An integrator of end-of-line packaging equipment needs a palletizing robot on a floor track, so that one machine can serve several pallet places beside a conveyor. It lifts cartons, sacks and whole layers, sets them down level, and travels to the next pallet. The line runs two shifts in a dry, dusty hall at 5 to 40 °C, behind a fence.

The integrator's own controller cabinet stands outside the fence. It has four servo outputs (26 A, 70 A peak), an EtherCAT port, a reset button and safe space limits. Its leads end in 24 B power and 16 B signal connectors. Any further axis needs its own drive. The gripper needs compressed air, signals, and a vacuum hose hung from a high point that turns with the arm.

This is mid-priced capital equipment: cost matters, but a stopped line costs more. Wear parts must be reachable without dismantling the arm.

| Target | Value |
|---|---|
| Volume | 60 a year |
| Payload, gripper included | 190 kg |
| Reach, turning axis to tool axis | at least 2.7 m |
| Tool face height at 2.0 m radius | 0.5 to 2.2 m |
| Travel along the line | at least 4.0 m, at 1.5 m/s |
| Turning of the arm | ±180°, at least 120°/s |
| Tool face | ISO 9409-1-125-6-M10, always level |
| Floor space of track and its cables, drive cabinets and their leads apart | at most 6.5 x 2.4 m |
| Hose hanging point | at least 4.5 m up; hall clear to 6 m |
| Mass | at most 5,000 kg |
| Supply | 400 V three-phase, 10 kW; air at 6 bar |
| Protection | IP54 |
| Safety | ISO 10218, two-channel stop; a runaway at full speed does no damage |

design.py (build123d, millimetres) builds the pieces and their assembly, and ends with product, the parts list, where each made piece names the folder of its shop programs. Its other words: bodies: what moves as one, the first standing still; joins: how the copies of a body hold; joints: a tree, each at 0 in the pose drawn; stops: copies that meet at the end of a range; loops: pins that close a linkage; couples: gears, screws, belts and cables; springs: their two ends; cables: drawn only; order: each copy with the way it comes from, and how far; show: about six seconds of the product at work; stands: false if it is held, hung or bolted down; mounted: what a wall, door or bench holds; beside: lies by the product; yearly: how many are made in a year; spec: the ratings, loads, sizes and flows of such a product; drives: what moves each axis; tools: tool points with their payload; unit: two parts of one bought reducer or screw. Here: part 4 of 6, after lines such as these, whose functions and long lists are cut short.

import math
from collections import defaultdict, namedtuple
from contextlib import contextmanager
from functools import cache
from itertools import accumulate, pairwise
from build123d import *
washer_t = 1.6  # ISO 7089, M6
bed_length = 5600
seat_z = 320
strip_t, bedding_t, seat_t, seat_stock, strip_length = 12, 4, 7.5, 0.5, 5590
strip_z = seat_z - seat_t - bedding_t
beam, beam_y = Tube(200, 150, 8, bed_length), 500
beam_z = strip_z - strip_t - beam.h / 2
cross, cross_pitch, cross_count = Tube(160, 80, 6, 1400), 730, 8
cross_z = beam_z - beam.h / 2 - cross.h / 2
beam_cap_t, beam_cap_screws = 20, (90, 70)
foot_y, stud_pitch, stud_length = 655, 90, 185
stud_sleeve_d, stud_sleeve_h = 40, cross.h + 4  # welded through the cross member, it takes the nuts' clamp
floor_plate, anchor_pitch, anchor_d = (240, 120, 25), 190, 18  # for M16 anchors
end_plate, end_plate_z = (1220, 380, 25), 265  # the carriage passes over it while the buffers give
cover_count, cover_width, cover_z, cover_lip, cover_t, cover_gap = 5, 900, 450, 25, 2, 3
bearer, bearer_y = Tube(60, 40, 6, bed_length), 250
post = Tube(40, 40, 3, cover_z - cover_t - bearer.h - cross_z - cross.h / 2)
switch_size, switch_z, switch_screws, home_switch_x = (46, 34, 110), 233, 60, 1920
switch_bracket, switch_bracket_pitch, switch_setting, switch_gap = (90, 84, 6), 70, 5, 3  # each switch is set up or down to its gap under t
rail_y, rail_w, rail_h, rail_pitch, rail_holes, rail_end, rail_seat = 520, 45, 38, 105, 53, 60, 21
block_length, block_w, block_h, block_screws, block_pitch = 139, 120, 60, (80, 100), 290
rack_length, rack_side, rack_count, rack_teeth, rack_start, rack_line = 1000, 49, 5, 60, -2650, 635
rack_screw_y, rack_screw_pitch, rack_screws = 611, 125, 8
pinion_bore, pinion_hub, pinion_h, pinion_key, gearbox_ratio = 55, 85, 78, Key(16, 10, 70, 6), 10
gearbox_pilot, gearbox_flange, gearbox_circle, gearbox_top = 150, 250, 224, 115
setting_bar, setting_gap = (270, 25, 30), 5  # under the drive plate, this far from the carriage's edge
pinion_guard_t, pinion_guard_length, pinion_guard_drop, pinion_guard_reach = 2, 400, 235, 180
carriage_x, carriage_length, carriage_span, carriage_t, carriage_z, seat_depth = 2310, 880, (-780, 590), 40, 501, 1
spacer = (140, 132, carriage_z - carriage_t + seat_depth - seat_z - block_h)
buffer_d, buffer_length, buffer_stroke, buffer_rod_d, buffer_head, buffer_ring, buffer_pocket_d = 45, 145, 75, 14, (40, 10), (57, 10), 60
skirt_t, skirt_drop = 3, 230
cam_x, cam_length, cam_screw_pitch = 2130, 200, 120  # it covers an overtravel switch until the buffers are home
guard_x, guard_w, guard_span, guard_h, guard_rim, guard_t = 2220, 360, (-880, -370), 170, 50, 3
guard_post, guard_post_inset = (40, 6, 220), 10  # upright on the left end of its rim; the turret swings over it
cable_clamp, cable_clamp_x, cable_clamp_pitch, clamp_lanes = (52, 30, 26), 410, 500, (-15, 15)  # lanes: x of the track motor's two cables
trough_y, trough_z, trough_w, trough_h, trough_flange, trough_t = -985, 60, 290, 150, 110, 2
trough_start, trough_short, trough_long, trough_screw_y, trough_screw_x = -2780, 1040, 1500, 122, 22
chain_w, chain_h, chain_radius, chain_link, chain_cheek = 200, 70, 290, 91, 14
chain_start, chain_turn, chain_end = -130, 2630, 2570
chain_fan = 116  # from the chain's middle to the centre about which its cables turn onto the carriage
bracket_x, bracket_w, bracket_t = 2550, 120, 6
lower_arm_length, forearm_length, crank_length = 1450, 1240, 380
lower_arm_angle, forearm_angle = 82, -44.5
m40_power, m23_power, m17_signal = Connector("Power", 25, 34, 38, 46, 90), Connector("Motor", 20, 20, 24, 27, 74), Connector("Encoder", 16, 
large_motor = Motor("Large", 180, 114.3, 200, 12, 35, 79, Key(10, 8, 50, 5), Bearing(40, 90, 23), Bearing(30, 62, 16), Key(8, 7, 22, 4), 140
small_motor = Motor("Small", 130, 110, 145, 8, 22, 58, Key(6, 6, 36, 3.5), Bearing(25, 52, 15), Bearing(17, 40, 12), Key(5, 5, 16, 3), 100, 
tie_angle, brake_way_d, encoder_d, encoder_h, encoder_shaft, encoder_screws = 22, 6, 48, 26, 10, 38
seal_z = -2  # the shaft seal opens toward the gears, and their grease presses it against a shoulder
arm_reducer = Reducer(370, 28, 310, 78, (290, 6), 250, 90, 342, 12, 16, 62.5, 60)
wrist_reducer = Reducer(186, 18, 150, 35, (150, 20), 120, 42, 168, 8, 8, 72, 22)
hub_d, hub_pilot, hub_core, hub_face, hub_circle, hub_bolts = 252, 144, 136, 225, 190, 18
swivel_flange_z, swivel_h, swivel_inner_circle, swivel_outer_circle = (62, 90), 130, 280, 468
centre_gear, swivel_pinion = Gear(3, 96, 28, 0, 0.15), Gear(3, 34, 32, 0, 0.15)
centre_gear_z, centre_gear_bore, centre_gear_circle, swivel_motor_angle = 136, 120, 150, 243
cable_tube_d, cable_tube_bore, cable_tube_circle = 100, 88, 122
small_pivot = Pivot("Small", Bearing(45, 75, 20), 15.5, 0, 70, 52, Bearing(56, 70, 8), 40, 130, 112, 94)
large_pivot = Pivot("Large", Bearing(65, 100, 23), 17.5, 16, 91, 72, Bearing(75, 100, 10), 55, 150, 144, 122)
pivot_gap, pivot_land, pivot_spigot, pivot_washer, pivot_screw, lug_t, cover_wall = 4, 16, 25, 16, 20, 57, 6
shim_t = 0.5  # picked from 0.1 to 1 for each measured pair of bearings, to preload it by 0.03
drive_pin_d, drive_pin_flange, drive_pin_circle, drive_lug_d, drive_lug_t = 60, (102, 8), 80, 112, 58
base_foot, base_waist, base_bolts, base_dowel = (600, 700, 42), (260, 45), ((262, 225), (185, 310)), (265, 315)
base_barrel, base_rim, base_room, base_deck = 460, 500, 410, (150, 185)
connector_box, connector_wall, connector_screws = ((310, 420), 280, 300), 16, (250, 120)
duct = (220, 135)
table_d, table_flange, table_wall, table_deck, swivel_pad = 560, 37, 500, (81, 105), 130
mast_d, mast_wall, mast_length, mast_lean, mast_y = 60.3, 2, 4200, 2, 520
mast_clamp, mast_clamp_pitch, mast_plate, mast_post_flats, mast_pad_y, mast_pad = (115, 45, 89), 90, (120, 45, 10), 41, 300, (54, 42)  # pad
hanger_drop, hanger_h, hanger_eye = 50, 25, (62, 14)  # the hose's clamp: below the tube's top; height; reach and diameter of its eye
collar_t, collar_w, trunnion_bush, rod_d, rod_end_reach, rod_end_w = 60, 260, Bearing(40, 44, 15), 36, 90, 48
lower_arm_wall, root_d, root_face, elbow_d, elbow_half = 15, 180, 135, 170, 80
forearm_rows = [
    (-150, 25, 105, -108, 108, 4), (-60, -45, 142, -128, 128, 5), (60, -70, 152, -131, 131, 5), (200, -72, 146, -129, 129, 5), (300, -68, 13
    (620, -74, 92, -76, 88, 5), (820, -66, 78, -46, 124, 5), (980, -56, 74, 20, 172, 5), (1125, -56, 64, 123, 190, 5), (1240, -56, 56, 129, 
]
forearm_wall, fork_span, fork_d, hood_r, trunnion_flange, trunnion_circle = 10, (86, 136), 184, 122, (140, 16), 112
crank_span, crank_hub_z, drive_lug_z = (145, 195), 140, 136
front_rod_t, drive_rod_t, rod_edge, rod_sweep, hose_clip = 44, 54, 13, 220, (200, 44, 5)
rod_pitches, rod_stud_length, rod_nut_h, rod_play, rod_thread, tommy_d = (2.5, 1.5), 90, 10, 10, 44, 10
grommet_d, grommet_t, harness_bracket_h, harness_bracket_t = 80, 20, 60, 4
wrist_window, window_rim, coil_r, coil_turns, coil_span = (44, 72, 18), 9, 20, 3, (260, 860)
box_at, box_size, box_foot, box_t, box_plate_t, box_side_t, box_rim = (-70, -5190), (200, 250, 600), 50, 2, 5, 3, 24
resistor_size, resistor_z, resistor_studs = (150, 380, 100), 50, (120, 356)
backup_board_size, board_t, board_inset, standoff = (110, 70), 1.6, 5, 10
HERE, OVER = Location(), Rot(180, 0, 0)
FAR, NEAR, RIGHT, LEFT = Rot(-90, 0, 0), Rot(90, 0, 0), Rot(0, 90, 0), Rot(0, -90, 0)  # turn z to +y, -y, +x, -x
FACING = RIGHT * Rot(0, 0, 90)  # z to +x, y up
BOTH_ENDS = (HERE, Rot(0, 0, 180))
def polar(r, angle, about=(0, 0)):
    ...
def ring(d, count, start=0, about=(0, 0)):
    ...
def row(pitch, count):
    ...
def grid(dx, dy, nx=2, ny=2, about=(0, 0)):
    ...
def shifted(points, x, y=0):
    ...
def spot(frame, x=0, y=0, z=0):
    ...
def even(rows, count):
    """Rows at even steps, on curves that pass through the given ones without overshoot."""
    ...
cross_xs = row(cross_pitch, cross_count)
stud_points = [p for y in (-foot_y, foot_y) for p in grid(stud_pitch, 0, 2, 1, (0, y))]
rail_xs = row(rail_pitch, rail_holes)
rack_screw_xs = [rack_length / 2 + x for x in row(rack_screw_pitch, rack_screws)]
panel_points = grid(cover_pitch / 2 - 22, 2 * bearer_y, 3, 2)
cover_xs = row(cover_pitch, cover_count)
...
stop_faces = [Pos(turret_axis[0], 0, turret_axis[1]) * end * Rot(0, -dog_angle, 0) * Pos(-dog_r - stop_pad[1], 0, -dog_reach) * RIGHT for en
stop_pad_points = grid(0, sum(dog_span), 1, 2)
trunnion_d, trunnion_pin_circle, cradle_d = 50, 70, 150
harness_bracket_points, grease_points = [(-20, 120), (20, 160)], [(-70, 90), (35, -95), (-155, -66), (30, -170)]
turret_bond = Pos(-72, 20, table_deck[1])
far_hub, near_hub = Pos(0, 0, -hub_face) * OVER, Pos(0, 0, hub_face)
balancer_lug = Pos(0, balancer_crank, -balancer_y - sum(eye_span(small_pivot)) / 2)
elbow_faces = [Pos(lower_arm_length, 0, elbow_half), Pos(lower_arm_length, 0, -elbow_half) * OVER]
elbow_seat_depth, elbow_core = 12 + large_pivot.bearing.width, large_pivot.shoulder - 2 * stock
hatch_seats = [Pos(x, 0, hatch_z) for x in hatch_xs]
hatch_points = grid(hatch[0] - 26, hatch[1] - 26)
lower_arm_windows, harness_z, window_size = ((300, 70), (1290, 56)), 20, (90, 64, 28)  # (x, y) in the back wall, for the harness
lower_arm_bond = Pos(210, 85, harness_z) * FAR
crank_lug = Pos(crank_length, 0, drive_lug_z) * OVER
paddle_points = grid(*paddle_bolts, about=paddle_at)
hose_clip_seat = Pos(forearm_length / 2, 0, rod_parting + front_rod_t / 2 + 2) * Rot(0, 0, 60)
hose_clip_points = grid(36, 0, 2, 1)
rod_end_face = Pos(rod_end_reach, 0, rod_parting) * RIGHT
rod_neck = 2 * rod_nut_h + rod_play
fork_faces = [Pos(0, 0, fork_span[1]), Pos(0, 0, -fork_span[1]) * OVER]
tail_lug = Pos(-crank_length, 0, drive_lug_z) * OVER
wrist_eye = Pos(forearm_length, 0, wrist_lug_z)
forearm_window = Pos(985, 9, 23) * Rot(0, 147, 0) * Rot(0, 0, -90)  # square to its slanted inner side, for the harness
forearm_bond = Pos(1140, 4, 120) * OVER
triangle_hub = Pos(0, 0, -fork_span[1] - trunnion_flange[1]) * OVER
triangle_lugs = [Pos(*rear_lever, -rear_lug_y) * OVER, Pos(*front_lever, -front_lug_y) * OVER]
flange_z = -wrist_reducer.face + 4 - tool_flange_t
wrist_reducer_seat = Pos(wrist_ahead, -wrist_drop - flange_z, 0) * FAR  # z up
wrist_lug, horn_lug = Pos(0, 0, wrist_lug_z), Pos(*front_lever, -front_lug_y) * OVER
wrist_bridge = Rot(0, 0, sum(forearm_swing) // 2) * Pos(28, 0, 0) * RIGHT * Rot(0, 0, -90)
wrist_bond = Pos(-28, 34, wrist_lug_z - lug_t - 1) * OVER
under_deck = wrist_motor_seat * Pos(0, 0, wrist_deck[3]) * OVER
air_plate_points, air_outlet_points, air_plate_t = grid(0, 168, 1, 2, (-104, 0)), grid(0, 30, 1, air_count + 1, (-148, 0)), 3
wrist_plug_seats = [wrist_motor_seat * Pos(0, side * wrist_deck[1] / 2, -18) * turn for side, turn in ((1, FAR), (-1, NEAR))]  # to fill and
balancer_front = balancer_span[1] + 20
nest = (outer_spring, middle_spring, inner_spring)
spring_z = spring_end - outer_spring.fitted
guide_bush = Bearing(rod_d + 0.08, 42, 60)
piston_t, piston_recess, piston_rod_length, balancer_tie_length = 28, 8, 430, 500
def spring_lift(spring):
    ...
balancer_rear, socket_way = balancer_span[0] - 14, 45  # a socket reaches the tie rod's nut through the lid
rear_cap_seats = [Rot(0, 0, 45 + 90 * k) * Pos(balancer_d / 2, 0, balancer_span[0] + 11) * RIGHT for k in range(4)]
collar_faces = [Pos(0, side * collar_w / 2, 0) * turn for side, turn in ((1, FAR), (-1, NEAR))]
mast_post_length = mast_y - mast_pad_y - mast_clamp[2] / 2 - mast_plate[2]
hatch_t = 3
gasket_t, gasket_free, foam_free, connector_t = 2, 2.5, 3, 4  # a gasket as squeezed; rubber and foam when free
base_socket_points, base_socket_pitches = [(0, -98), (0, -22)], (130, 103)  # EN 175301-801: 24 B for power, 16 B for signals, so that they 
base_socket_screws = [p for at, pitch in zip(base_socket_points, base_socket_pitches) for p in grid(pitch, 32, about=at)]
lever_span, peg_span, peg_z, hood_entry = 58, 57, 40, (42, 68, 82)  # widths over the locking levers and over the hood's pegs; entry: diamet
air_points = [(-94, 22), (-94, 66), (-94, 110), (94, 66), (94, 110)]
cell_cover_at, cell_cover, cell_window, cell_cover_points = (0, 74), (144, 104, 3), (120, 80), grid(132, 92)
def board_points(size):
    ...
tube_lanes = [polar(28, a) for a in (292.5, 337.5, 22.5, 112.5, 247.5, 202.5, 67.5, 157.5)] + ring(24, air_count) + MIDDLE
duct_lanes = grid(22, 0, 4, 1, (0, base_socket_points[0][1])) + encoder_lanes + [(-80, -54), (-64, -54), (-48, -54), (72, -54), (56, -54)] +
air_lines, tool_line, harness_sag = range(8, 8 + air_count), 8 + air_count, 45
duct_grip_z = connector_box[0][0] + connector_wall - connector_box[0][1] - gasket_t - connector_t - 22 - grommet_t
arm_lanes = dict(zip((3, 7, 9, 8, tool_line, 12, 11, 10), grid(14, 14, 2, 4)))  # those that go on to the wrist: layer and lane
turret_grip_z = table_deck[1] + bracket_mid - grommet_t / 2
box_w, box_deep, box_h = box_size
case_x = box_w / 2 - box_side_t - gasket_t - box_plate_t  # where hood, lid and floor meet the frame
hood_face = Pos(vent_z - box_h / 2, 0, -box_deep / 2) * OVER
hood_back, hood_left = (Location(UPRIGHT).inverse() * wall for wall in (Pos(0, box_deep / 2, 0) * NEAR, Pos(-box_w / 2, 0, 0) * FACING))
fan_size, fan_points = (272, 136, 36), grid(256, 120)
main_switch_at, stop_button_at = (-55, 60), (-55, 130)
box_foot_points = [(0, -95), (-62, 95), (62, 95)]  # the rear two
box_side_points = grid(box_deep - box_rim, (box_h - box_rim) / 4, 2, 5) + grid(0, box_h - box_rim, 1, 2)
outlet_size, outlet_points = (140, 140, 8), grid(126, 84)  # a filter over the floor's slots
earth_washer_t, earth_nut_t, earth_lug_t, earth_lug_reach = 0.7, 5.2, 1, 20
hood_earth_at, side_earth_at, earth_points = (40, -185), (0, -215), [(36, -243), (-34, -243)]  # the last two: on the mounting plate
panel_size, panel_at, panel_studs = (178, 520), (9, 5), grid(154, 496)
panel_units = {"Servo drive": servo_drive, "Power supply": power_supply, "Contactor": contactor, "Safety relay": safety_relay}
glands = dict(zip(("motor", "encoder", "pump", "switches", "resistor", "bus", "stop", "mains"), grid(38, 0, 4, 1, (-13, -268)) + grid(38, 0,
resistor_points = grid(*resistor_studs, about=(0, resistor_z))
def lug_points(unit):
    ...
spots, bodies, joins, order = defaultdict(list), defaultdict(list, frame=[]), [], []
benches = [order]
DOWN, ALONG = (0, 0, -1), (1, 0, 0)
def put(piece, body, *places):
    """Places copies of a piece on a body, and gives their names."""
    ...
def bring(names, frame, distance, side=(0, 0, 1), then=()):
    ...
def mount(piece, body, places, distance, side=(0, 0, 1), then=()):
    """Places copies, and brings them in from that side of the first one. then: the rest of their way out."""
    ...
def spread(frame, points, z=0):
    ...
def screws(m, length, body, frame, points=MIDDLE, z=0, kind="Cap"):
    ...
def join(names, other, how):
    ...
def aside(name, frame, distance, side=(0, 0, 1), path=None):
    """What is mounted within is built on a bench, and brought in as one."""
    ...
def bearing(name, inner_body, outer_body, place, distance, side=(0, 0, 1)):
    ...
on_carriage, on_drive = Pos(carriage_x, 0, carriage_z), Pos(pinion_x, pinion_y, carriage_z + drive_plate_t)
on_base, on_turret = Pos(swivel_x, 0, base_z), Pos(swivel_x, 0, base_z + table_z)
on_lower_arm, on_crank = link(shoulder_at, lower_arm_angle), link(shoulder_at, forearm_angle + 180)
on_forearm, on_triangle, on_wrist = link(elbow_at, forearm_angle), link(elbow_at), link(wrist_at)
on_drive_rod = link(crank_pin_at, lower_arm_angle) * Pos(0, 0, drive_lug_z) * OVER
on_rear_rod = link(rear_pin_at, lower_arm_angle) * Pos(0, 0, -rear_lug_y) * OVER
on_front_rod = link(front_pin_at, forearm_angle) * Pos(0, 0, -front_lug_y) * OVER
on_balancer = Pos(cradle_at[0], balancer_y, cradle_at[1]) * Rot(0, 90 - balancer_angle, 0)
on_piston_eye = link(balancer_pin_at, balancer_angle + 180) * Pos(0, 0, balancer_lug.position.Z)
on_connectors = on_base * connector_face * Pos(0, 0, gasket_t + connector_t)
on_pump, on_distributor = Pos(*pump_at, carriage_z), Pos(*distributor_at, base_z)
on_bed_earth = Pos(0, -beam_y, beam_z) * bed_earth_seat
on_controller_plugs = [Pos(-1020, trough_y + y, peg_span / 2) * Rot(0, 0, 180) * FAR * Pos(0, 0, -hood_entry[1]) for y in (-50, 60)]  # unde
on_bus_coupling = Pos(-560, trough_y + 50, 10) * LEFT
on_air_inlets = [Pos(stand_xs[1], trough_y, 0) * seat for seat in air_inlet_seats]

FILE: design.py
on_arm_grommets = [on_lower_arm * Pos(x, y, harness_z) * FAR * Rot(0, turn, 0) * Pos(0, 0, -grommet_t / 2) for (x, y), turn in zip(lower_arm_windows, (180, 0))]  # z runs with the harness
on_wrist_grommets = [on_forearm * forearm_window * Pos(0, 0, -grommet_t), on_wrist * wrist_bridge * Pos(0, 0, -grommet_t / 2)]
on_bonds = {"turret": on_turret * turret_bond, "lower arm": on_lower_arm * lower_arm_bond * Rot(0, 0, -90), "forearm": on_forearm * forearm_bond * Rot(0, 0, -90), "wrist": on_wrist * wrist_bond * Rot(0, 0, 50)}
on_box = Pos(*box_at, box_foot + box_h / 2)
on_hood = on_box * Location(UPRIGHT)
on_back, on_left = on_hood * hood_back, on_hood * hood_left
on_panel, on_box_frame = on_left * Pos(*panel_at, box_t + earth_nut_t), on_box * Pos(case_x, 0, 0) * FACING
on_side, on_resistor = on_box_frame * Pos(0, 0, box_plate_t + gasket_t), on_back * Pos(0, resistor_z, -earth_nut_t) * Rot(0, 180, 0)
on_earth_studs = [at * Rot(0, 0, 55) for at in spread(on_panel, earth_points, box_plate_t)] + [on_back * Pos(*hood_earth_at, box_t) * Rot(0, 0, -90), on_side * Pos(*side_earth_at) * OVER * Rot(0, 0, 90)]

Drive = namedtuple("Drive", "stator rotor power signal motor body frame")
motors = {}


def tie_length(m):
    return (levels(m).brake + 21 - m.flange // 2) // 5 * 5

def build_motor(axis, m, frame, body, turn=0, swing=0):
    """A servo motor on the bench. turn: of its shaft; swing: of its power socket."""
    z, size, rotor_body, shaft_frame = levels(m), m.size, f"{axis} rotor", frame * Rot(0, 0, turn)
    housing = mount(f"{size} motor housing", body, frame, 300)
    coils = mount(f"{size} stator", body, frame, m.barrel + 10)
    front = mount(f"{size} front shield", body, frame, 40, DOWN)
    with aside(f"{axis} rotor", frame, z.shield + m.stub + 10):
        shaft = mount(f"{size} motor shaft", rotor_body, shaft_frame, 400)
        magnets = mount(f"{size} rotor", rotor_body, shaft_frame, z.end)
        front_rings = bearing(f"{size} front bearing", rotor_body, body, frame * Pos(0, 0, z.front[0]), m.stub + 50, DOWN)
        rear_rings = bearing(f"{size} rear bearing", rotor_body, body, frame * Pos(0, 0, z.rear[0]), m.cap + 20)
    mount(f"{size} wave washer", body, frame * Pos(0, 0, z.rear[1]), m.cap + 20)
    mount(f"{size} rear shield", body, frame, m.cap + 20)
    seal = mount(f"{size} motor seal", body, frame * Pos(0, 0, seal_z), m.stub + 20, DOWN)
    for key, place in shaft_keys(m):
        mount(f"Key {key.w}x{key.h}x{key.length}", rotor_body, shaft_frame * place, m.side)
    bring(put(f"{size} brake", body, frame) + put(f"{size} brake disc", rotor_body, shaft_frame), frame, m.cap)
    screws(m.tie, (m.brake + 10) // 5 * 5, body, frame, brake_points(m), z.encoder)
    encoder = put("Encoder", body, frame * Pos(0, 0, z.encoder)) + put("Encoder disc", rotor_body, frame * Pos(0, 0, z.encoder))
    bring(encoder, frame, 40)
    screws(4, 12, body, frame, grid(encoder_screws, 0, 2, 1), z.encoder + 7)
    mount(f"{size} motor cap", body, frame, m.cap + 10)
    mount(f"{size} tie rod", body, spread(frame, tie_points(m), m.flange // 2 - 1 + tie_length(m)), tie_length(m) + 10)
    mount(f"Nut M{m.tie}", body, spread(frame, tie_points(m), z.brake + 10), m.cap)
    seats = [(frame * power_seat(m) * Rot(0, 0, swing), m.power), (frame * signal_seat(m), m17_signal)]
    for seat, c in seats:
        mount(f"{c.name} socket", body, seat, 40)
    join(coils, housing, "press")
    join(magnets, shaft, "glue")
    join([front_rings[0], rear_rings[0]], shaft, "press")
    join(encoder[1], shaft, "clamp")
    join(seal, front, "press")
    motors[axis] = Drive(coils, magnets, *[(body, seat * plug_axis(c), c) for seat, c in seats], m, body, frame)
    return shaft_frame


def bolt_motor(m, frame, body):
    screws(m.bolt, int(m.flange + 1.4 * m.bolt) // 5 * 5, body, frame, ring(m.circle, 4, 45), m.flange)


def earth_screw(body, frame):
    """The washer's teeth go through the paint; the lug points to -y."""
    mount("Lock washer M6", body, frame, 30)
    mount("Earth lug", body, frame * Pos(0, 0, earth_washer_t), 30)
    screws(6, 10, body, frame, z=earth_washer_t + earth_lug_t)


def lay_bed():
    feet = [(x, y) for x in cross_xs for y in (-foot_y, foot_y)]
    studs = [(x + dx, y) for x in cross_xs for dx, y in stud_points]
    mount("Floor plate", "frame", spread(HERE, feet), 100)
    mount("Levelling stud", "frame", spread(HERE, studs, stud_length + 1), 40)
    mount("Thin nut M24", "frame", spread(HERE, studs, floor_plate[2]), stud_length)
    mount("Nut M24", "frame", spread(HERE, studs, cross_z - stud_sleeve_h / 2 - 21.5), stud_length)
    with aside("bed", HERE, stud_length):
        crosses = mount("Cross member", "frame", [Pos(x, 0, cross_z) * Rot(0, 0, 90) for x in cross_xs], 100)
        for x, member in zip(cross_xs, crosses):
            join(mount("Stud sleeve", "frame", spread(HERE, shifted(stud_points, x), cross_z), 100), member, "weld")
        for side, name, flat in ((-1, "Near beam", "Rail strip"), (1, "Far beam", "Rack strip")):
            girder = mount(name, "frame", Pos(0, side * beam_y, beam_z), 100)
            join(crosses, girder, "weld")
            join(mount(flat, "frame", Pos(0, 0, strip_z), 50), girder, "weld")
            for end in BOTH_ENDS:
                join(mount("Beam cap", "frame", Pos(0, side * beam_y, beam_z) * end * Pos(bed_length / 2 - beam_cap_t, 0, 0) * FACING, 50), girder, "weld")
            posts = mount("Post", "frame", [Pos(x, side * bearer_y, cross_z + (cross.h + post.length) / 2) * LEFT for x in cross_xs], 400, ALONG)
            join(posts, mount("Bearer", "frame", Pos(0, side * bearer_y, cover_z - cover_t - bearer.h / 2), 100), "weld")
            joins.extend([*pair, "weld"] for pair in zip(posts, crosses))
    mount("Nut M24", "frame", spread(HERE, studs, cross_z + stud_sleeve_h / 2), 40)
    for kind, flat, end, points in (("Rail", "Rail strip-1", BOTH_ENDS[1], rail_datum_points), ("Rail", "Rack strip-1", HERE, rail_datum_points), ("Rack", "Rack strip-1", HERE, rack_datum_points)):
        epoxy = put(f"{kind} bedding", "frame", end * Pos(0, 0, seat_z - seat_t))
        benches[-1].append({"put": epoxy, "in_place": "poured"})
        seat = mount(f"{kind} seat", "frame", end * Pos(0, 0, seat_z), 50)
        join([flat, seat], epoxy[0], "glue")
        join(mount("Dowel 8x14", "frame", spread(end, points, seat_z - seat_t), 30), seat, "press")
    for y in (-rail_y, rail_y):
        mount("Guide rail", "frame", Pos(0, y, seat_z), 200)
        screws(12, 50, "frame", HERE, [(x, y) for x in rail_xs], seat_z + rail_seat)
    for k in range(rack_count):
        place = Pos(rack_start + k * rack_length, rack_line, seat_z + rack_side / 2)
        mount("Rack", "frame", place, 200)
        screws(12, 60, "frame", place, [(x, rack_screw_y - rack_line) for x in rack_screw_xs], rack_side / 2 - 13)
    mount("Cover panel", "frame", [Pos(x, 0, cover_z) for x in cover_xs], 100)
    screws(6, 10, "frame", HERE, [p for x in cover_xs for p in shifted(panel_points, x)], cover_z, "Button")
    for seat in switch_seats:
        place = Pos(0, -beam_y, beam_z) * seat
        face = place * Pos(0, 0, switch_bracket[2])
        mount("Switch bracket", "frame", place, 30)
        mount("Washer M6", "frame", spread(face, switch_slots), 30)
        screws(6, 16, "frame", face, switch_slots, washer_t)
        mount("Limit switch", "frame", face, 300, (0, 1, 0))
        screws(5, 20, "frame", face, switch_points, 15)
    earth_screw("frame", on_bed_earth)


def lay_carriage():
    for x in row(block_pitch, 3):
        mount("Runner block", "carriage", spread(HERE, grid(0, 2 * rail_y, 1, 2, (carriage_x + x, 0)), seat_z), 1000, ALONG)
    mount("Spacer", "carriage", spread(Pos(carriage_x, 0, seat_z + block_h), [p for p in block_points if not p[0]]), 150)
    for k, (x, y) in enumerate((p for p in block_points if p[0]), 1):
        place = Pos(carriage_x + x, y, seat_z + block_h + spacer[2] / 2) * BOTH_ENDS[x < 0] * FACING
        nose = place * Pos(0, 0, buffer_seat + buffer_ring[1])
        with aside(f"buffer spacer {k}", HERE, 150):
            mount("Buffer spacer", "carriage", place, 50)
            with aside(f"buffer {k}", place, buffer_length + buffer_pocket_depth):
                bring(put("Buffer", "carriage", nose) + put("Buffer rod", "carriage", nose), nose, 50)
                mount("Buffer ring", "carriage", place * Pos(0, 0, buffer_seat), buffer_pocket_depth + 10)
            mount("Buffer ring", "carriage", place * Pos(0, 0, -spacer[0] / 2) * OVER, buffer_length)
    with aside("carriage plate", HERE, 400):
        mount("Carriage plate", "carriage", on_carriage, 100)
        under = Pos(cam_x, 0, carriage_z - carriage_t)
        mount("Switch cam", "carriage", under, 50, DOWN)
        screws(8, 16, "carriage", under * OVER, [(x, -y) for x, y in cam_points], cam_sheet.t)
    screws(12, 120, "carriage", on_carriage, spacer_points, -13)
    mount("Grease pump", "carriage", on_pump, 100)
    screws(8, 20, "carriage", on_pump, pump_points, 8)
    mount("Grease distributor", "carriage", on_distributor, 100)
    screws(6, 30, "carriage", on_distributor, distributor_points, 20)
    mount("Cable clamp", "carriage", spread(on_carriage, cable_clamp_points), 40)
    screws(6, 35, "carriage", on_carriage, cable_clamp_points, cable_clamp[2])
    mount("Skirt", "carriage", on_carriage * Pos(0, carriage_span[0], 0), 50, (0, -1, 0))
    screws(6, 12, "carriage", on_carriage * skirt_face, skirt_points, skirt_t, "Button")
    for end in BOTH_ENDS:
        place = end * Pos(bed_length / 2, 0, end_plate_z) * FACING
        with aside(f"end plate {len(spots['End plate']) + 1}", place, 150):
            mount("End plate", "frame", place, 50)
            mount("Stop post", "frame", [at * OVER for at in spread(place, stop_post_points)], 60)
            screws(12, 45, "frame", place, stop_post_points, end_plate[2])
        screws(16, 45, "frame", place, end_screw_points, end_plate[2])


def lay_track_drive():
    toward_rack, motor_seat = Rot(0, 0, -90), on_drive * Pos(0, 0, gearbox_top) * Rot(0, 0, 90)
    output, felt, bar = on_drive * toward_rack, on_drive * Pos(*felt_at), on_drive * setting_bar_at
    with aside("track drive", HERE, 0, path=[[0, 40, 0], [0, 0, 400]]):
        mount("Drive plate", "carriage", on_drive, 100)
        mount("Setting bar", "carriage", bar, 40, DOWN)
        screws(12, 50, "carriage", bar * OVER, setting_points, setting_bar[2] / 2)
        unit = put("Gearbox housing", "carriage", on_drive) + put("Gearbox carrier", "pinion", output) + put("Gearbox sun", "track rotor", on_drive * Rot(0, 0, 90))
        bring(unit, HERE, 250)
        screws(12, 40, "carriage", on_drive, gearbox_points, 18)
        mount(f"Key {pinion_key.w}x{pinion_key.h}x{pinion_key.length}", "pinion", output * pinion_key_frame, 150)
        mount("Pinion", "pinion", output * Pos(0, 0, pinion_z), 100, DOWN)
        mount("Pinion washer", "pinion", output * Pos(0, 0, pinion_z) * OVER, 30)
        screws(16, 45, "pinion", output * Pos(0, 0, pinion_z) * OVER, z=pinion_washer_t, kind="Sunk")
        mount("Felt axle", "carriage", felt, 80, DOWN)
        screws(12, 45, "carriage", felt)
        mount("Grease union", "carriage", felt * felt_inlet, 30)
        mount("Felt gear", "felt gear", felt * toward_rack * Pos(0, 0, felt_z), 80, DOWN)
        mount("Wide washer M8", "carriage", felt * Pos(0, 0, felt_z - 0.5) * OVER, 30)
        screws(8, 16, "carriage", felt * Pos(0, 0, felt_z - 0.5) * OVER, z=2)
        with aside("track motor", HERE, 120):
            build_motor("track", large_motor, motor_seat, "carriage")
        bolt_motor(large_motor, motor_seat, "carriage")
    screws(10, 50, "carriage", bar * setting_face, draw_points)
    screws(10, 40, "carriage", on_carriage * setting_edge, push_points, 40)
    mount("Washer M16", "carriage", spread(on_drive, drive_slots), 30)
    screws(16, 60, "carriage", on_drive, drive_slots, 3)
    mount("Pinion guard", "carriage", on_drive * pinion_guard_at, pinion_guard_reach + 20, (0, -1, 0))
    screws(6, 12, "carriage", on_drive * pinion_guard_face, pinion_guard_points, pinion_guard_t, "Button")


def lay_chain():
    for name, place in zip(("Controller plug", "Signal coupling"), on_controller_plugs):
        mount(name, "frame", place, 100, (0, -1, 0))
    mount("Bus coupling", "frame", on_bus_coupling, 50, ALONG)
    mount("Trough stand", "frame", [Pos(x, trough_y, 0) for x in stand_xs], 100)
    mount("Air port", "frame", on_air_inlets, 40)
    for x0, x1 in pairwise(trough_joints):
        middle = Pos((x0 + x1) / 2, trough_y, trough_z)
        mount("Long trough side" if x1 - x0 == trough_long else "Short trough side", "frame", [middle * end for end in BOTH_ENDS], 50)
        screws(6, 8, "frame", middle, grid(x1 - x0 - 2 * trough_screw_x, 2 * trough_screw_y), trough_t, "Button")
    for wall in (Pos(x, trough_y, trough_z) * end * trough_wall for x in trough_joints[1:-1] for end in BOTH_ENDS):
        mount("Trough splice", "frame", wall * Pos(0, 0, -trough_t) * OVER, 20)
        screws(8, 10, "frame", wall, splice_points, kind="Button")
    mount("Chain bracket", "carriage", Pos(bracket_x, 0, carriage_z), 50)
    screws(10, 20, "carriage", Pos(bracket_x, 0, carriage_z), bracket_points, bracket_t)
    benches[-1].append({"put": put("Chain run", "frame", Pos(0, trough_y, 0)) + put("Chain bend", "carriage", Pos(0, trough_y, 0)), "path": [[0, 0, 10], [3100, 0, 0]]})
    screws(6, 14, "frame", Pos(0, trough_y, 0), chain_anchor, trough_z + trough_t + 6)
    screws(6, 12, "carriage", Pos(0, trough_y, 0), chain_screws, chain_shelf + 6)


def lay_board(name, size, frame, body, sheet):
    """A board on standoffs; frame lies on the sheet's far face."""
    points = board_points(size)
    join(mount("Standoff", body, spread(frame, points), 20, DOWN), sheet, "press")
    mount(name, body, frame * Pos(0, 0, standoff), 30)
    screws(3, 6, body, frame, points, standoff + board_t, "Pan")


def lay_air_ports(body, places):
    """The lines that are not fed are spares, and plugged."""
    ports = mount("Air port", body, places, 40)
    for port, place in list(zip(ports, places))[len(air_inlet_seats) :]:
        join(mount("Air plug", body, place, 30), port, "press")


def lay_base():
    reducer, motor_seat = on_base * Pos(0, 0, base_deck[1]), on_turret * swivel_motor_seat * Rot(0, 0, 90)
    centre = reducer * Rot(0, 0, swivel_motor_angle)
    join(mount("Dowel 12x40", "carriage", spread(on_base, base_dowel_points, -20), 60), "Carriage plate-1", "press")
    with aside("swivel", HERE, 400):
        turret = mount("Turret", "turret", on_turret, 100)
        join(mount("Tube seal", "turret", on_turret * Pos(0, 0, table_deck[0]), 150, DOWN), turret, "press")
        with aside("swivel reducer", HERE, 200, DOWN):
            unit = put("Swivel reducer case", "turret", reducer) + put("Swivel reducer carrier", "carriage", reducer) + put("Swivel reducer sleeve", "centre gear", centre)
            for z in swivel_bearing_zs:
                unit += put("Swivel bearing inner ring", "carriage", reducer * Pos(0, 0, z)) + put("Swivel bearing outer ring", "turret", reducer * Pos(0, 0, z))
            bring(unit, HERE, 100)
            join(mount("Swivel seal", "turret", reducer * Pos(0, 0, 9 + swivel_seal.width) * OVER, 40), unit[0], "press")
            mount("Swivel O-ring", "turret", reducer * Pos(0, 0, swivel_flange_z[1] + 10.7), 60)
            mount("Centre gear", "centre gear", centre * Pos(0, 0, centre_gear_z), 50)
            screws(8, 40, "centre gear", centre, ring(centre_gear_circle, 6), centre_gear_z + centre_gear.width, "Sunk")
        screws(12, 45, "turret", reducer * Pos(0, 0, swivel_flange_z[0]) * OVER, ring(swivel_outer_circle, 16))
        base = mount("Base", "carriage", on_base, 100, DOWN)
        under = on_base * Pos(0, 0, base_deck[0])
        screws(16, 60, "carriage", under * OVER, ring(swivel_inner_circle, 12, 15))
        mount("Cable tube", "carriage", under, 450, DOWN)
        screws(6, 16, "carriage", under * OVER, ring(cable_tube_circle, 4), 8)
    for side in (-1, 1):
        bolts = put("Cap screw M20x70", "carriage", *spread(on_base, [(x, y) for x, y in base_bolt_points if side * y > 0], base_foot[2] - 2))
        benches[-1].append({"put": bolts, "path": [[0, 0, 180], [0, side * 150, 0]]})
    for face in stop_faces:
        mount("Stop pad", "turret", spread(on_turret * face, stop_pad_points), 30)
    mount("Grease plug", "turret", spread(on_turret, grease_points, table_deck[1]), 40)
    mount("Grease plug", "carriage", on_base * drain_seat, 30)
    deck = on_turret * Pos(0, 0, table_deck[1])
    earth_screw("turret", on_bonds["turret"])
    holder = mount("Harness bracket", "turret", deck, 80)
    screws(10, 20, "turret", deck, harness_bracket_points, harness_bracket_t)
    join(mount("Turret grommet", "turret", on_turret * Pos(0, 0, turret_grip_z), 40), holder, "press")
    with aside("swivel motor", HERE, 120):
        shaft = build_motor("swivel", large_motor, motor_seat, "turret", swivel_motor_angle + 90 + 180 / swivel_pinion.teeth)
        low = shaft * Pos(0, 0, -3 - swivel_pinion_h)
        mount("Swivel pinion", "swivel rotor", low, 100, DOWN)
        mount("Swivel washer", "swivel rotor", low * Pos(0, 0, 6) * OVER, 30)
        screws(12, 35, "swivel rotor", low * Pos(0, 0, 6) * OVER, z=shaft_washer_t, kind="Sunk")
    bolt_motor(large_motor, motor_seat, "turret")
    join(mount("Duct grommet", "carriage", on_connectors * Pos(0, 0, duct_grip_z), 150), base, "press")
    mount("Connector gasket", "carriage", on_base * connector_face, 30)
    with aside("connector plate", on_connectors, 80):
        mount("Connector plate", "carriage", on_connectors * Pos(0, 0, -connector_t), 30)
        for name, place in zip(("Base socket", "Signal socket"), spread(on_connectors, base_socket_points)):
            mount(name, "carriage", place, 40)
        screws(4, 8, "carriage", on_connectors, base_socket_screws, 4)
        lay_air_ports("carriage", spread(on_connectors, air_points))
        mount("Bulkhead nut", "carriage", [at * OVER for at in spread(on_connectors, air_points, -connector_t)], 40)
    screws(6, 16, "carriage", on_connectors, connector_points)
    hatch_face = on_connectors * Pos(*cell_cover_at)
    lid = hatch_face * Pos(0, 0, gasket_t)
    mount("Cell cover gasket", "carriage", hatch_face, 30)
    with aside("cell cover", lid, 100):
        lay_board("Backup board", backup_board_size, lid * Pos(0, 0, cell_cover[2]) * Rot(0, 180, 0), "carriage", mount("Cell cover", "carriage", lid, 30))
    screws(4, 10, "carriage", lid, cell_cover_points, cell_cover[2])


def set_pin(p, lug, body, host):
    join(mount(f"{p.size} pin", body, lug, pivot_spigot + 10), f"{host}-1", "press")


def set_drive_pin(lug, body, host):
    join(mount("Drive pin", body, lug, drive_lug_t + pivot_top(small_pivot) + 10, DOWN), f"{host}-1", "press")
    screws(8, 20, body, drive_lug_back(lug), drive_pin_points, drive_pin_flange[1], "Sunk")


def set_seal(p, eye, body, host):
    """A pivot is greased through its cover; the lip looks outward, so that old grease leaves past it."""
    join(mount(f"{p.size} pivot seal", body, eye * Pos(0, 0, pivot_gap + (1 if p.spread else 0)), 30, DOWN), host, "press")


def load_eye(eye, lug_body, body, host):
    """The first bearing of a large pair and its seal go in from the lug's side."""
    place = eye * Pos(0, 0, pivot_land + large_pivot.bearing.width) * OVER
    join(bearing("Large pivot bearing", lug_body, body, place, 60)[1], host, "press")
    set_seal(large_pivot, eye, body, host)


def close_pivot(p, eye, lug_body, eye_body, solid=False):
    """A pair of bearings; the end washer clamps their cones. solid: the screw ends in the pin, and doesn't hold it.

    The large ones stand back to back, since wrist and triangle hang beside them; the shim between their cones sets the preload.
    The small ones stand face to face, so that a rod can align; the shim under the cover sets the preload.
    """
    top, middle, face = pivot_top(p), pivot_land + p.bearing.width, eye_span(p)[1]

    def at(z):
        return eye * Pos(0, 0, z)

    if p.spread:
        mount("Cone spacer", lug_body, at(middle), top)
        mount("Cone shim", lug_body, at(middle + p.spread - shim_t), top)
        join(bearing("Large pivot bearing", lug_body, eye_body, at(middle + p.spread), top)[1], f"{eye_body.capitalize()}-1", "press")
    else:
        bearing("Small pivot bearing", lug_body, eye_body, at(pivot_land), top)
        bearing("Small pivot bearing", lug_body, eye_body, at(top) * OVER, top, DOWN)
    mount(f"{p.size} end washer", lug_body, at(top), 20)
    screws(pivot_screw, 45 if solid else p.length, lug_body, eye, z=top + pivot_washer, kind="Sunk")
    if not p.spread:
        mount("Small cup shim", eye_body, at(cup_span(p)[1]), 30)
    mount(f"{p.size} pivot cover", eye_body, at(face), 25)
    screws(6, 16, eye_body, eye, cover_points(p), face + 7)
    mount("Grease nipple", eye_body, at(face + cover_top(p)), 15)


def set_reducer(name, r, seat, output, body, driven, distance, side=(0, 0, 1)):
    """Case, carrier and main bearings come as one."""
    unit = put(f"{name} reducer case", body, seat) + put(f"{name} reducer carrier", driven, output)
    for z in main_bearing(r)[1]:
        unit += put(f"{name} main bearing inner ring", driven, seat * Pos(0, 0, z)) + put(f"{name} main bearing outer ring", body, seat * Pos(0, 0, z))
    bring(unit, seat, distance, side)
    join(mount(f"{name} reducer seal", body, seat * Pos(0, 0, reducer_seal(r).width + 1 - r.nose) * OVER, 40), unit[0], "press")


def set_geared_motor(axis, name, r, m, seat, body, swing=0):
    frame = seat * Pos(0, 0, r.motor_z)
    with aside(f"{axis} motor", frame, r.motor_z + r.tip + 30):
        build_motor(axis, m, frame, body, swing=swing)
        mount(f"{name} input gear", f"{axis} rotor", seat, m.stub + 10, DOWN)
        screws(m.end_screw, int(r.tip + r.motor_z - m.stub + 2 * m.end_screw) // 5 * 5, f"{axis} rotor", seat * OVER, z=r.tip)
    bolt_motor(m, frame, body)


def lay_shoulder():
    r, (far, near) = arm_reducer, [on_turret * seat for seat in ring_seats]
    far_output, near_output = on_lower_arm * far_hub * Pos(0, 0, r.face), on_crank * near_hub * Pos(0, 0, r.face)

    def reducer(axis, seat, output, driven):
        with aside(f"{axis} reducer", seat, 150):
            set_reducer("Arm", r, seat, output, "turret", driven, 100)
            mount("Arm O-ring", "turret", seat * Pos(0, 0, -11.3), 100, DOWN)

    reducer("shoulder", far, far_output, "lower arm")
    with aside("lower arm", HERE, 0, path=[[0, -7, 0], [0, 0, 500]]):
        arm = mount("Lower arm", "lower arm", on_lower_arm, 100)
        for face in elbow_faces:
            rings = bearing("Large pivot bearing", "forearm", "lower arm", on_lower_arm * face * Pos(0, 0, -elbow_seat_depth), 50)
            join([rings[1], mount("Elbow seal", "lower arm", on_lower_arm * face * Pos(0, 0, -1) * OVER, 30, DOWN)], arm, "press")
        for place, side in zip(on_arm_grommets, (-1, 1)):
            join(mount("Arm grommet", "lower arm", place, 50, (0, 0, side)), arm, "press")
        earth_screw("lower arm", on_bonds["lower arm"])
        set_pin(small_pivot, on_lower_arm * balancer_lug, "lower arm", "Lower arm")
        with aside("piston eye", on_piston_eye, 70):
            set_seal(small_pivot, on_piston_eye, "piston", mount("Rod end", "piston", on_piston_eye, 50))
        close_pivot(small_pivot, on_piston_eye, "lower arm", "piston")
        join(bearing("Hub bearing", "lower arm", "crank", on_lower_arm * Pos(0, 0, crank_hub_z), 40)[0], arm, "press")
        mount("Crank", "crank", on_crank, 50)
        set_drive_pin(on_crank * crank_lug, "crank", "Crank")
    screws(16, 130, "lower arm", far_output, ring(hub_circle, hub_bolts), 14)
    reducer("crank", near, near_output, "crank")
    screws(16, 130, "crank", near_output, ring(hub_circle, hub_bolts), 14)
    for axis, seat in (("shoulder", far), ("crank", near)):
        mount("Motor plate", "turret", seat * Pos(0, 0, r.thick), 50)
        screws(12, 75, "turret", seat, case_points(r), r.motor_z - 10)
        mount("Grease plug", "turret", spread(seat, plug_points, r.motor_z), 30)
        set_geared_motor(axis, "Arm", r, large_motor, seat, "turret")
    mount("Counterweight", "crank", on_crank, 100)
    screws(20, 55, "crank", on_crank * OVER, [(x, -y) for x, y in paddle_points], -crank_span[0] - 21)


def lay_balancer():
    """It is closed in a press, and its lid holds the springs until the nut on the tie rod draws the piston rod up to the eye."""
    piston = on_balancer * Pos(0, 0, spring_z)
    mount("Balancer tie rod", "piston", on_piston_eye * rod_end_face * Pos(0, 0, balancer_tie_length - 27), 40)
    with aside("balancer", on_balancer, 520, DOWN):
        tube = mount("Balancer tube", "balancer", on_balancer, 100)
        collar, top = mount("Balancer collar", "balancer", on_balancer, 150, DOWN), mount("Balancer head", "balancer", on_balancer, 80)
        join([collar, top], tube, "weld")
        join(mount("Rod bush", "balancer", on_balancer * Pos(0, 0, balancer_front - guide_bush.width), 80), top, "press")
        join([mount("Cradle bush", "balancer", on_balancer * face * Pos(0, 0, -trunnion_bush.width), 40) for face in collar_faces], collar, "press")
        for name, spring in zip(("Outer spring", "Middle spring", "Inner spring"), nest):
            mount(name, "balancer", piston * Pos(0, 0, spring_lift(spring)), 475, DOWN)
        with aside("piston", on_balancer, 505, DOWN):
            mount("Piston rod", "piston", piston, 50)
            mount("Piston", "piston", piston, 30, DOWN)
        mount("Balancer lid", "balancer", on_balancer, 40, DOWN)
        for seat in rear_cap_seats:
            screws(8, 20, "balancer", on_balancer * seat, kind="Button")
    for face in cradle_faces:
        mount("Cradle pin", "turret", on_turret * face, 75)
        screws(8, 20, "turret", on_turret * face, ring(trunnion_pin_circle, 4, 45), 8, "Sunk")
    mount("Nut M20", "piston", piston * Pos(0, 0, piston_recess - piston_t) * OVER, 60)
    join(mount("Balancer plug", "balancer", on_balancer * Pos(0, 0, balancer_rear) * OVER, 30), "Balancer lid-1", "press")


def lay_rod(name, body, frame, length, lug_bodies, solid=False):
    eyes = [frame, frame * Pos(length, 0, 0)]
    with aside(body, frame, 62):
        host = mount(name, body, frame, 50)
        for eye in eyes:
            set_seal(small_pivot, eye, body, host)
    for eye, lug_body in zip(eyes, lug_bodies):
        close_pivot(small_pivot, eye, lug_body, body, solid)


def lay_upper_arm():
    with aside("forearm", on_lower_arm, 300, ALONG):
        arm = mount("Forearm", "forearm", on_forearm, 100)
        load_eye(on_forearm * wrist_eye, "wrist", "forearm", arm)
        join(mount("Wrist grommet", "forearm", on_wrist_grommets[0], 40), arm, "press")
        earth_screw("forearm", on_bonds["forearm"])
        set_drive_pin(on_forearm * tail_lug, "forearm", "Forearm")
    near, far = [on_forearm * face for face in fork_faces]
    with aside("near trunnion", near, 110):
        mount("Near trunnion", "forearm", near, 110)
        mount("Elbow shim", "forearm", on_forearm * Pos(0, 0, elbow_half - 12), 40, DOWN)
        mount("Grease plug", "forearm", near * Pos(0, 0, trunnion_flange[1]), 20)
    mount("Far trunnion", "forearm", far, 110)
    for face in (near, far):
        screws(10, 25, "forearm", face, ring(trunnion_circle, 6), trunnion_flange[1] - 10)
    lay_rod("Drive rod", "drive rod", on_drive_rod, lower_arm_length, ("crank", "forearm"), solid=True)
    hub = on_triangle * triangle_hub
    with aside("triangle", hub, 100):
        load_eye(hub, "forearm", "triangle", mount("Triangle", "triangle", on_triangle, 50))
        for lug in triangle_lugs:
            set_pin(small_pivot, on_triangle * lug, "triangle", "Triangle")
    close_pivot(large_pivot, hub, "forearm", "triangle", solid=True)
    set_pin(small_pivot, on_turret * rear_lug, "turret", "Turret")
    eyes = [on_rear_rod, on_rear_rod * Pos(lower_arm_length, 0, 0) * Rot(0, 0, 180)]
    with aside("rear rod", on_rear_rod, 80):
        mount("Rear rod", "rear rod", on_rear_rod * rod_end_face * Pos(0, 0, rod_neck), 50)
        for eye, (screw, lock_nut, end) in zip(eyes, (("Stud M20x90", "Thin nut M20", "Rod end"), ("Fine stud M20x90", "Fine nut M20", "Fine rod end"))):
            mount(screw, "rear rod", eye * rod_end_face * Pos(0, 0, rod_stud_length - 27), 70, DOWN)
            for z in (rod_neck - rod_nut_h, 0):
                mount(lock_nut, "rear rod", eye * rod_end_face * Pos(0, 0, z), 70, DOWN)
            set_seal(small_pivot, eye, "rear rod", mount(end, "rear rod", eye, 50, (-1, 0, 0)))
    for eye, lug_body in zip(eyes, ("turret", "triangle")):
        close_pivot(small_pivot, eye, lug_body, "rear rod")

def lay_wrist():
    r, seat = wrist_reducer, on_wrist * wrist_reducer_seat
    with aside("wrist", on_wrist, 100, DOWN):
        housing = mount("Wrist housing", "wrist", on_wrist, 100)
        join(mount("Wrist grommet", "wrist", on_wrist_grommets[1], 40, DOWN), housing, "press")
        earth_screw("wrist", on_bonds["wrist"])
        set_reducer("Wrist", r, seat, seat, "wrist", "flange", 60, DOWN)
        screws(8, 30, "wrist", seat * OVER, case_points(r))
        join(mount("Dowel 8x24", "flange", seat * Pos(*flange_dowel_at, -r.face - 12), 30, DOWN), "Wrist reducer carrier-1", "press")
        mount("Tool flange", "flange", seat * Pos(0, 0, flange_z), 40, DOWN)
        screws(8, 25, "flange", seat * Pos(0, 0, flange_z + 9) * OVER, flange_points)
        mount("Grease plug", "flange", seat * Pos(0, 0, -r.face) * OVER, 50)
        for plug_seat in wrist_plug_seats:
            mount("Grease plug", "wrist", on_wrist * plug_seat, 20)
        plate = on_wrist * under_deck
        with aside("air plate", plate, 60):
            mount("Air plate", "wrist", plate, 20)
            *outlets, socket = spread(plate, air_outlet_points, air_plate_t)
            lay_air_ports("wrist", outlets)
            mount("Tool socket", "wrist", socket, 40)
            mount("Bulkhead nut", "wrist", [at * OVER for at in spread(plate, air_outlet_points)], 40)
        screws(8, 16, "wrist", plate, air_plate_points, air_plate_t)
        set_geared_motor("flange", "Wrist", r, small_motor, seat * Rot(0, 0, -90), "wrist", 180)
        set_pin(large_pivot, on_wrist * wrist_lug, "wrist", "Wrist housing")
        set_pin(small_pivot, on_wrist * horn_lug, "wrist", "Wrist housing")
    close_pivot(large_pivot, on_wrist * wrist_lug * Rot(0, 0, forearm_angle), "wrist", "forearm")
    lay_rod("Front rod", "front rod", on_front_rod, forearm_length, ("triangle", "wrist"))
    mount("Hose clip", "front rod", on_front_rod * hose_clip_seat, 30)
    screws(8, 16, "front rod", on_front_rod * hose_clip_seat, hose_clip_points, hose_clip[2])


def lay_fittings():
    for drive in motors.values():
        for body, place, c in (drive.power, drive.signal):
            mount(f"{c.name} plug", body, place, 20)
    for name, place in zip(("Base plug", "Signal plug"), spread(on_connectors, base_socket_points)):
        mount(name, "carriage", place, 40)
    for seat in hatch_seats:
        mount("Hatch cover", "lower arm", on_lower_arm * seat, 30)
        screws(6, 12, "lower arm", on_lower_arm * seat, hatch_points, hatch_t, "Button")
    seats, (_, _, high), t = [on_turret * seat for seat in mast_seats], mast_clamp, mast_plate[2]
    pads, plates = [on_turret * pad for pad in mast_pads], [seat * Pos(0, 0, mast_post_length) for seat in seats]
    mount("Stud M16x50", "turret", [pad * Pos(0, 0, 25) for pad in pads], 40)
    mount("Mast post", "turret", pads, 40)
    mount("Clamp plate", "turret", plates, 20)
    inner = mount("Mast clamp", "turret", [at * Pos(0, 0, t) for at in plates], 60)
    mast = mount("Mast", "turret", on_turret * mast_axis, 100, (0, 1, 0))
    outer = mount("Mast clamp", "turret", [at * Pos(0, 0, t + high) * OVER for at in plates], 60, DOWN)
    mount("Clamp plate", "turret", [at * Pos(0, 0, t + high) for at in plates], 20)
    for plate in plates:
        screws(16, 130, "turret", plate, mast_post_points, high + 2 * t)
    join(inner + outer, mast, "clamp")
    join(mount("Hose hanger", "turret", on_turret * mast_axis * Pos(0, 0, mast_length - hanger_drop), 100), mast, "clamp")
    join(mount("Mast plug", "turret", on_turret * mast_axis * Pos(0, 0, mast_length), 30), mast, "press")
    guard = Pos(guard_x, guard_span[1], carriage_z)
    with aside("guard", HERE, 200):
        wall = mount("Guard wall", "carriage", guard * Pos(0, 0, guard_h / 2) * Location(UPRIGHT), 50)
        rims = [mount("Guard rim", "carriage", guard, 30, DOWN), mount("Guard rim", "carriage", guard * Pos(0, 0, guard_h - guard_rim_t), 30)]
        join(rims, wall, "weld")
        join(mount("Guard post", "carriage", guard * Pos((guard_rim - guard_w) / 2, -guard_post_inset, guard_h), 30), rims[1], "weld")
    screws(8, 16, "carriage", guard, guard_points, guard_rim_t)


def earth_stud(frame, sheet_t, lugs, then=()):
    """frame lies on the sheet's inner face; the first lug points to -y, the second to +y."""
    lug_z = earth_washer_t + earth_nut_t
    screws(6, 20 if sheet_t > box_side_t else 16, "frame", frame * OVER, z=sheet_t, kind="Button")
    mount("Lock washer M6", "frame", frame, 30, then=then)
    mount("Nut M6", "frame", frame * Pos(0, 0, earth_washer_t), 30, then=then)
    for k in range(lugs):
        mount("Earth lug", "frame", frame * Pos(0, 0, lug_z + k * earth_lug_t) * Rot(0, 0, 180 * k), 30, then=then)
    mount("Nut M6", "frame", frame * Pos(0, 0, lug_z + lugs * earth_lug_t), 30, then=then)


def lock_on_studs(frame, points, t, distance):
    """Nuts on a plate of that thickness; the washers' teeth earth it."""
    mount("Lock washer M6", "frame", spread(frame, points, t), distance)
    mount("Nut M6", "frame", spread(frame, points, t + earth_washer_t), distance)


def lay_drive_box():
    first, by_the_side = len(bodies["frame"]), [[box_w + 50, 0, 0]]
    floor, inner = on_box * Pos(0, 0, -box_h / 2), on_box * Pos(0, 0, box_plate_t - box_h / 2)
    with aside("drive box", HERE, 100):
        hood = mount("Box hood", "frame", on_hood, 50)
        join(mount("Clinch stud", "frame", spread(on_left, shifted(panel_studs, *panel_at)), 30, DOWN), hood, "press")
        join(mount("Clinch stud", "frame", [at * OVER for at in spread(on_back, resistor_points, box_t)], 30, DOWN, by_the_side), hood, "press")
        ends = [mount("Box floor", "frame", floor, 50, DOWN), mount("Box lid", "frame", on_box * Pos(0, 0, box_h / 2 - box_plate_t), 50)]
        join(ends, hood, "weld")
        join([hood, *ends], mount("Box frame", "frame", on_box_frame, 50), "weld")
        for place in spread(floor, box_foot_points):
            mount("Box leg", "frame", place * BOTH_ENDS[place.position.Y < box_at[1]], 30, DOWN)
            mount("Nut M10", "frame", place * Pos(0, 0, box_plate_t), 40, then=[[0, (box_at[1] - place.position.Y) / 2, 0], *by_the_side])
        mount("Outlet filter", "frame", inner, 40, then=by_the_side)
        screws(5, 12, "frame", floor * OVER, outlet_points, kind="Button")
        mount("Filter fan", "frame", on_hood * hood_face * Pos(0, 0, -box_t) * OVER, 40, then=by_the_side)
        screws(5, 12, "frame", on_hood * hood_face, fan_points, kind="Button")
        mount("Cable gland", "frame", [at * OVER for at in spread(on_back, glands.values())], 30)
        mount("Gland nut", "frame", spread(on_back, glands.values(), box_t), 40, then=[[0, 0, 20], *by_the_side])
        earth_stud(on_earth_studs[2], box_t, 2, [[0, -20, 0], *by_the_side])
        mount("Nut M6", "frame", spread(on_panel, panel_studs, -earth_nut_t), box_w + 20)
        with aside("mounting plate", on_panel, box_w + 20):
            mount("Mounting plate", "frame", on_panel, 50)
            for place in on_earth_studs[:2]:
                earth_stud(place, box_plate_t, 2)
            for name, unit in panel_units.items():
                mount(name, "frame", on_panel * Pos(*unit[2], box_plate_t), 50)
                screws(5, 8, "frame", on_panel, lug_points(unit), box_plate_t + 3)
        lock_on_studs(on_panel, panel_studs, box_plate_t, box_w + 20)
        mount("Nut M6", "frame", spread(on_resistor, grid(*resistor_studs), -earth_nut_t), 30)
        mount("Braking resistor", "frame", on_resistor, 30)
        lock_on_studs(on_resistor, grid(*resistor_studs), 2, 30)
        mount("Box gasket", "frame", on_box_frame * Pos(0, 0, box_plate_t), 30)
        with aside("box side", on_side, 80):
            mount("Box side", "frame", on_side, 50)
            earth_stud(on_earth_studs[3], box_side_t, 1)
            for name, at in (("Main switch", main_switch_at), ("Stop button", stop_button_at)):
                mount(name, "frame", on_side * Pos(*at, box_side_t), 30)
                mount(f"{name} block", "frame", on_side * Pos(*at, box_side_t), 30, DOWN)
        screws(5, 10, "frame", on_side, box_side_points, box_side_t, "Button")
    return bodies["frame"][first:]


for lay in (lay_bed, lay_carriage, lay_track_drive, lay_chain, lay_base, lay_shoulder, lay_balancer, lay_upper_arm, lay_wrist, lay_fittings):
    lay()
drive_box = lay_drive_box()


# ---------------------------------------------------------------- cables and hoses

EARTH, AIR, GREASE, OUTER = "#9acd32 plastic", "#20242c plastic", "white plastic", "grey rubber"  # the earth wires are green and yellow


def leg(body, frame, *points):
    return [(body, Vector(spot(frame, *p)), None) for p in points]


def straight(body, frame, start, end):
    """Through a grommet, clamp or plug."""
    a, b = Vector(spot(frame, *start)), Vector(spot(frame, *end))
    return [(body, at, (b - a).normalized()) for at in (a, b)]


def back(points):
    return [(body, at, heading and -heading) for body, at, heading in points[::-1]]


def cable(d, *legs, finish="black rubber"):
    """A cable through the points of its legs; where nothing holds it straight, it heads between its neighbours."""
    points = [p for part in legs for p in part]
    runs = [b[1] - a[1] for a, b in pairwise(points)]
    free = (runs[0], *(a.normalized() * b.length**0.5 + b.normalized() * a.length**0.5 for a, b in pairwise(runs)), runs[-1])
    return {"d": d, "finish": finish, "through": [[body, [round(v, 2) for v in at], [round(v, 3) for v in held or heading.normalized()]] for (body, at, held), heading in zip(points, free)]}


def into_plug(plug):
    body, place, c = plug
    return straight(body, place, (0, 0, c.length + 4), (0, 0, c.length))


def from_gland(name, d, lane=0):
    """Out of the drive box, and along the floor to the trough."""
    x, y = glands[name]
    floor = Pos(box_at[0] + x + lane, box_at[1], d / 2)
    return straight("frame", on_back, (x + lane, y, 9), (x + lane, y, -30)) + straight("frame", floor, (0, 420, 0), (0, 3900, 0))


def under_trough(lane, d):
    """From the floor, up between the trough's sides."""
    on_trough, top = Pos(0, trough_y, 0), 110
    return leg("frame", on_trough, (-110 + 2 * lane, lane - 45, d / 2)) + straight("frame", on_trough, (-240, lane, d / 2), (-440, lane, d / 2)) + leg("frame", on_trough, (-440 - top / 2 + d / 4, lane, top / 2 + d / 4)) + straight("frame", on_trough, (-440, lane, top), (-420, lane, top))


def from_controller(k, gap, lane):
    """From a plug under the trough, where the lead of the arm's controller joins, up through the gap between the trough's sides."""
    _, z, reach = hood_entry
    on_trough = Pos(0, trough_y, 0)
    return straight("frame", on_controller_plugs[k], (-reach, 0, z), (-reach - 8, 0, z)) + leg("frame", on_trough, (-770, gap, 34), (-650, gap, 84)) + straight("frame", on_trough, (-510, 2 * lane, chain_low), (-500, 2 * lane, chain_low))


def through_chain(lane, layer=0):
    """The combs at the chain's ends grip it. layer: toward the middle of the bend."""
    frame, y, low, high = Pos(0, trough_y, 0), 2 * lane, chain_low + layer, chain_high - layer
    bend = [(x, y, z) for x, z in (polar(chain_radius - layer, a, (chain_turn, chain_low + chain_radius)) for a in range(-60, 61, 30))]
    upper = leg("carriage", frame, *bend) + straight("carriage", frame, (chain_turn, y, high), (chain_end - 10, y, high))
    away = [(x, y, high) for x, y in (polar(chain_fan - y, a, (chain_end - 10, chain_fan)) for a in (-135, -180))]
    return straight("frame", frame, (chain_start - 100, y, low), (chain_turn - 120, y, low)) + straight("carriage", frame, (chain_turn - 10, y, low), (chain_turn, y, low)) + upper + leg("carriage", frame, *away)


def air_feed(k):
    """From an inlet in a stand, up between the trough's sides, through the chain, and into a union of the base."""
    on_trough, layer, (x, y) = Pos(0, trough_y, 0), 8 - 16 * k, air_points[k]
    rise = leg("frame", on_trough, *((stand_xs[1] + dx, lane, z + layer) for dx, lane, z in ((120, 20, 30), (300, 0, 40), (500, 0, chain_low), (800, 62, chain_low), (1000, 62, chain_low))))
    inlet = straight("frame", on_air_inlets[k], (0, 0, -8), (0, 0, -26))
    outlet = leg("carriage", on_connectors, (-700, 24 + 16 * k, -78), (-420, y + 10, 20), (-240, y, 66), (x - 45, y, 66)) + straight("carriage", on_connectors, (x, y, 26), (x, y, 8))
    return inlet + rise + through_chain(31, layer) + outlet


def across_carriage(k):
    x, z = cable_clamp_x + clamp_lanes[k], cable_clamp[2] / 2
    return leg("carriage", on_carriage, (x - 90, -560, 90)) + straight("carriage", on_carriage, (x, -330, z), (x, 330, z))


def up_the_tube(k):
    """From the connector plate through the duct's grommet, then in a slack bow, free to twist as far as the turret's grommet."""
    (x, y), (lane, high) = tube_lanes[k], duct_lanes[k]
    if k not in air_lines:
        start = straight("carriage", on_connectors, *((lane, base_socket_points[k >= 4][1], z) for z in (-14, -18)))
    else:
        (px, py), deep = air_points[k - 8], -56 - 7 * ((k - 8) % 3)
        start = straight("carriage", on_connectors, (px, py, -18), (px, py, deep + 34)) + straight("carriage", on_connectors, *(((px + lane) / 2, level, deep) for level in (py - 36, high + 36)))
    low = duct[1] / 2 + 8 - harness_sag
    duct_grip = straight("carriage", on_connectors, (lane, high, duct_grip_z + grommet_t), (lane, high, duct_grip_z - 10))
    mouth = leg("carriage", on_base, (base_room / 2 - 5, lane, connector_box[2] / 2 + high))
    rise = mouth + straight("carriage", on_base, (90, y, low + x), (80, y, low + x)) + straight("carriage", on_base, (x, y, low + 80), (x, y, base_deck[0] + 10))
    return start + duct_grip + rise + straight("turret", on_turret, (x, y, table_deck[1] + 10), (x, y, turret_grip_z + grommet_t))


def to_cheek(side, lane):
    return leg("turret", on_turret, (30, side * 26, 250 + lane), (85, side * 40, 285 + lane), (170 + lane, side * 130, 340), (190 + lane, side * 250, 385), (195 + lane, side * 345, 400))


def forearm_middle(x):
    _, y0, y1, z0, z1, _ = min(even(forearm_rows, 400), key=lambda r: abs(r[0] - x))
    return (y0 + y1) / 2, (z0 + z1) / 2


coil_xs = [coil_span[0] + k * (coil_span[1] - coil_span[0]) / (4 * coil_turns) for k in range(4 * coil_turns + 1)]
coil_path = [(x, *polar(coil_r, 90 * k, forearm_middle(x))) for k, x in enumerate(coil_xs)]


def to_wrist(k):
    """In a loop behind the shoulder, inside the lower arm, round the elbow, in a loose coil inside the forearm, and in a bow to the wrist's bridge."""
    (layer, lane), (x, y), ((low, _), (high, _)) = arm_lanes[k], tube_lanes[k], lower_arm_windows
    z, wrap = harness_z - lane, 104 - layer
    low_grip, high_grip = (straight("lower arm", place, (layer, lane, 0), (layer, lane, grommet_t)) for place in on_arm_grommets)
    window, bridge = (straight(body, place, (layer, lane, 0), (layer, lane, grommet_t)) for body, place in zip(("forearm", "wrist"), on_wrist_grommets))
    return (
        leg("turret", on_turret, (x / 2 - 5, y / 2 - z / 2, 300), (-20 + layer, -z, 560))
        + leg("lower arm", on_lower_arm, (60, 330 - layer, z), (low - 60 - layer, 250, z))
        + low_grip + straight("lower arm", on_lower_arm, (low + 70, -layer, z), (high - 70, -layer, z)) + high_grip
        + straight("lower arm", on_lower_arm, (high + 44, wrap, z), (lower_arm_length, wrap, z)) + leg("lower arm", on_lower_arm, *((*polar(wrap, a, (lower_arm_length, 0)), z) for a in (60, 30, 0)))
        + leg("forearm", on_forearm, *((*polar(wrap, a), z) for a in (84, 54, 28)), (175, 46 - layer, z), *((cx, cy - layer, cz - lane) for cx, cy, cz in coil_path), (915, 9 - layer, 70 - lane))
        + window + leg("forearm", on_forearm, (1060 - lane / 3, 7 - layer, -36 - lane), (1140, 4 - layer, -22 - lane)) + bridge
    )


def bond(first, last, *legs):
    """An earth wire between the lugs of two bodies."""
    ends = [straight(body, on_bonds[body], (0, -earth_lug_reach, 3.2), (0, -earth_lug_reach - 4, 3.2)) for body in (first, last)]
    return cable(4, ends[0], *legs, back(ends[1]), finish=EARTH)


def to_air_outlet(k):
    (x, y), (layer, lane) = air_outlet_points[k - 8], arm_lanes[k]
    return leg("wrist", on_wrist, (36 - layer, -85, (y - 3 * lane) / 4)) + straight("wrist", on_wrist * under_deck, (x, y, -30), (x, y, -14))


def to_block(side, k):
    """Grease: from the distributor along the carriage's edge, and outside the spacers into the gap beside a block."""
    z = -13 - 7 * k
    face = row(block_pitch, 3)[k] + (block_length if k == 0 else -block_length) / 2
    edge, outside, toward = -carriage_length / 2 - 6, side * (rail_y + spacer[1] / 2 + 8), 1 if k else -1
    outlet = straight("carriage", on_distributor, (-17, 20 * side, 50 - 12 * k), (-19, 20 * side, 50 - 12 * k)) + leg("carriage", on_distributor, (-42, 45 * side, 44 - 12 * k))
    corner = leg("carriage", on_carriage, (edge - 2, side * 625, -50 - 7 * k), (edge + 30, side * 655, z - 57))
    along = straight("carriage", on_carriage, (edge + 100, outside, z - 60), (face - toward * 90 - 40 if k else face - 10, outside, z - 60))
    turn = [] if k else leg("carriage", on_carriage, (face + 60, side * (rail_y + 45), -110))
    inlet = straight("carriage", Pos(carriage_x, side * rail_y, seat_z + 49), (face - toward * 20, 0, 0), (face, 0, 0))
    return outlet + straight("carriage", on_carriage, (edge, side * 250, z), (edge, side * 570, z)) + corner + along + turn + inlet


def from_lug(stud, k=0):
    """Out of the first or second lug on an earth stud."""
    z, side = earth_washer_t + earth_nut_t + k * earth_lug_t + 2.5, 1 if k else -1
    return straight("frame", on_earth_studs[stud], (0, side * earth_lug_reach, z), (0, side * (earth_lug_reach + 4), z))


def switch_lead(x, lane):
    """Along the near beam, down to the floor, and under the trough."""
    y, side, drop = -beam_y - beam.w / 2 - switch_bracket[2] - 8 - lane, 1 if x < 0 else -1, box_at[0] + 90 + lane
    bottom = switch_z - switch_size[2] / 2
    return leg("frame", HERE, (x, y, bottom), (x + side * 8, y, bottom - 14), (x + side * 60, y, 160), (x + side * 200, y, 160), (drop - side * 400, y, 160), (drop - side * 150, y, 160), (drop, y - 50, 60)) + straight("frame", HERE, (drop, y - 160, 2.5), (drop, trough_y, 2.5))
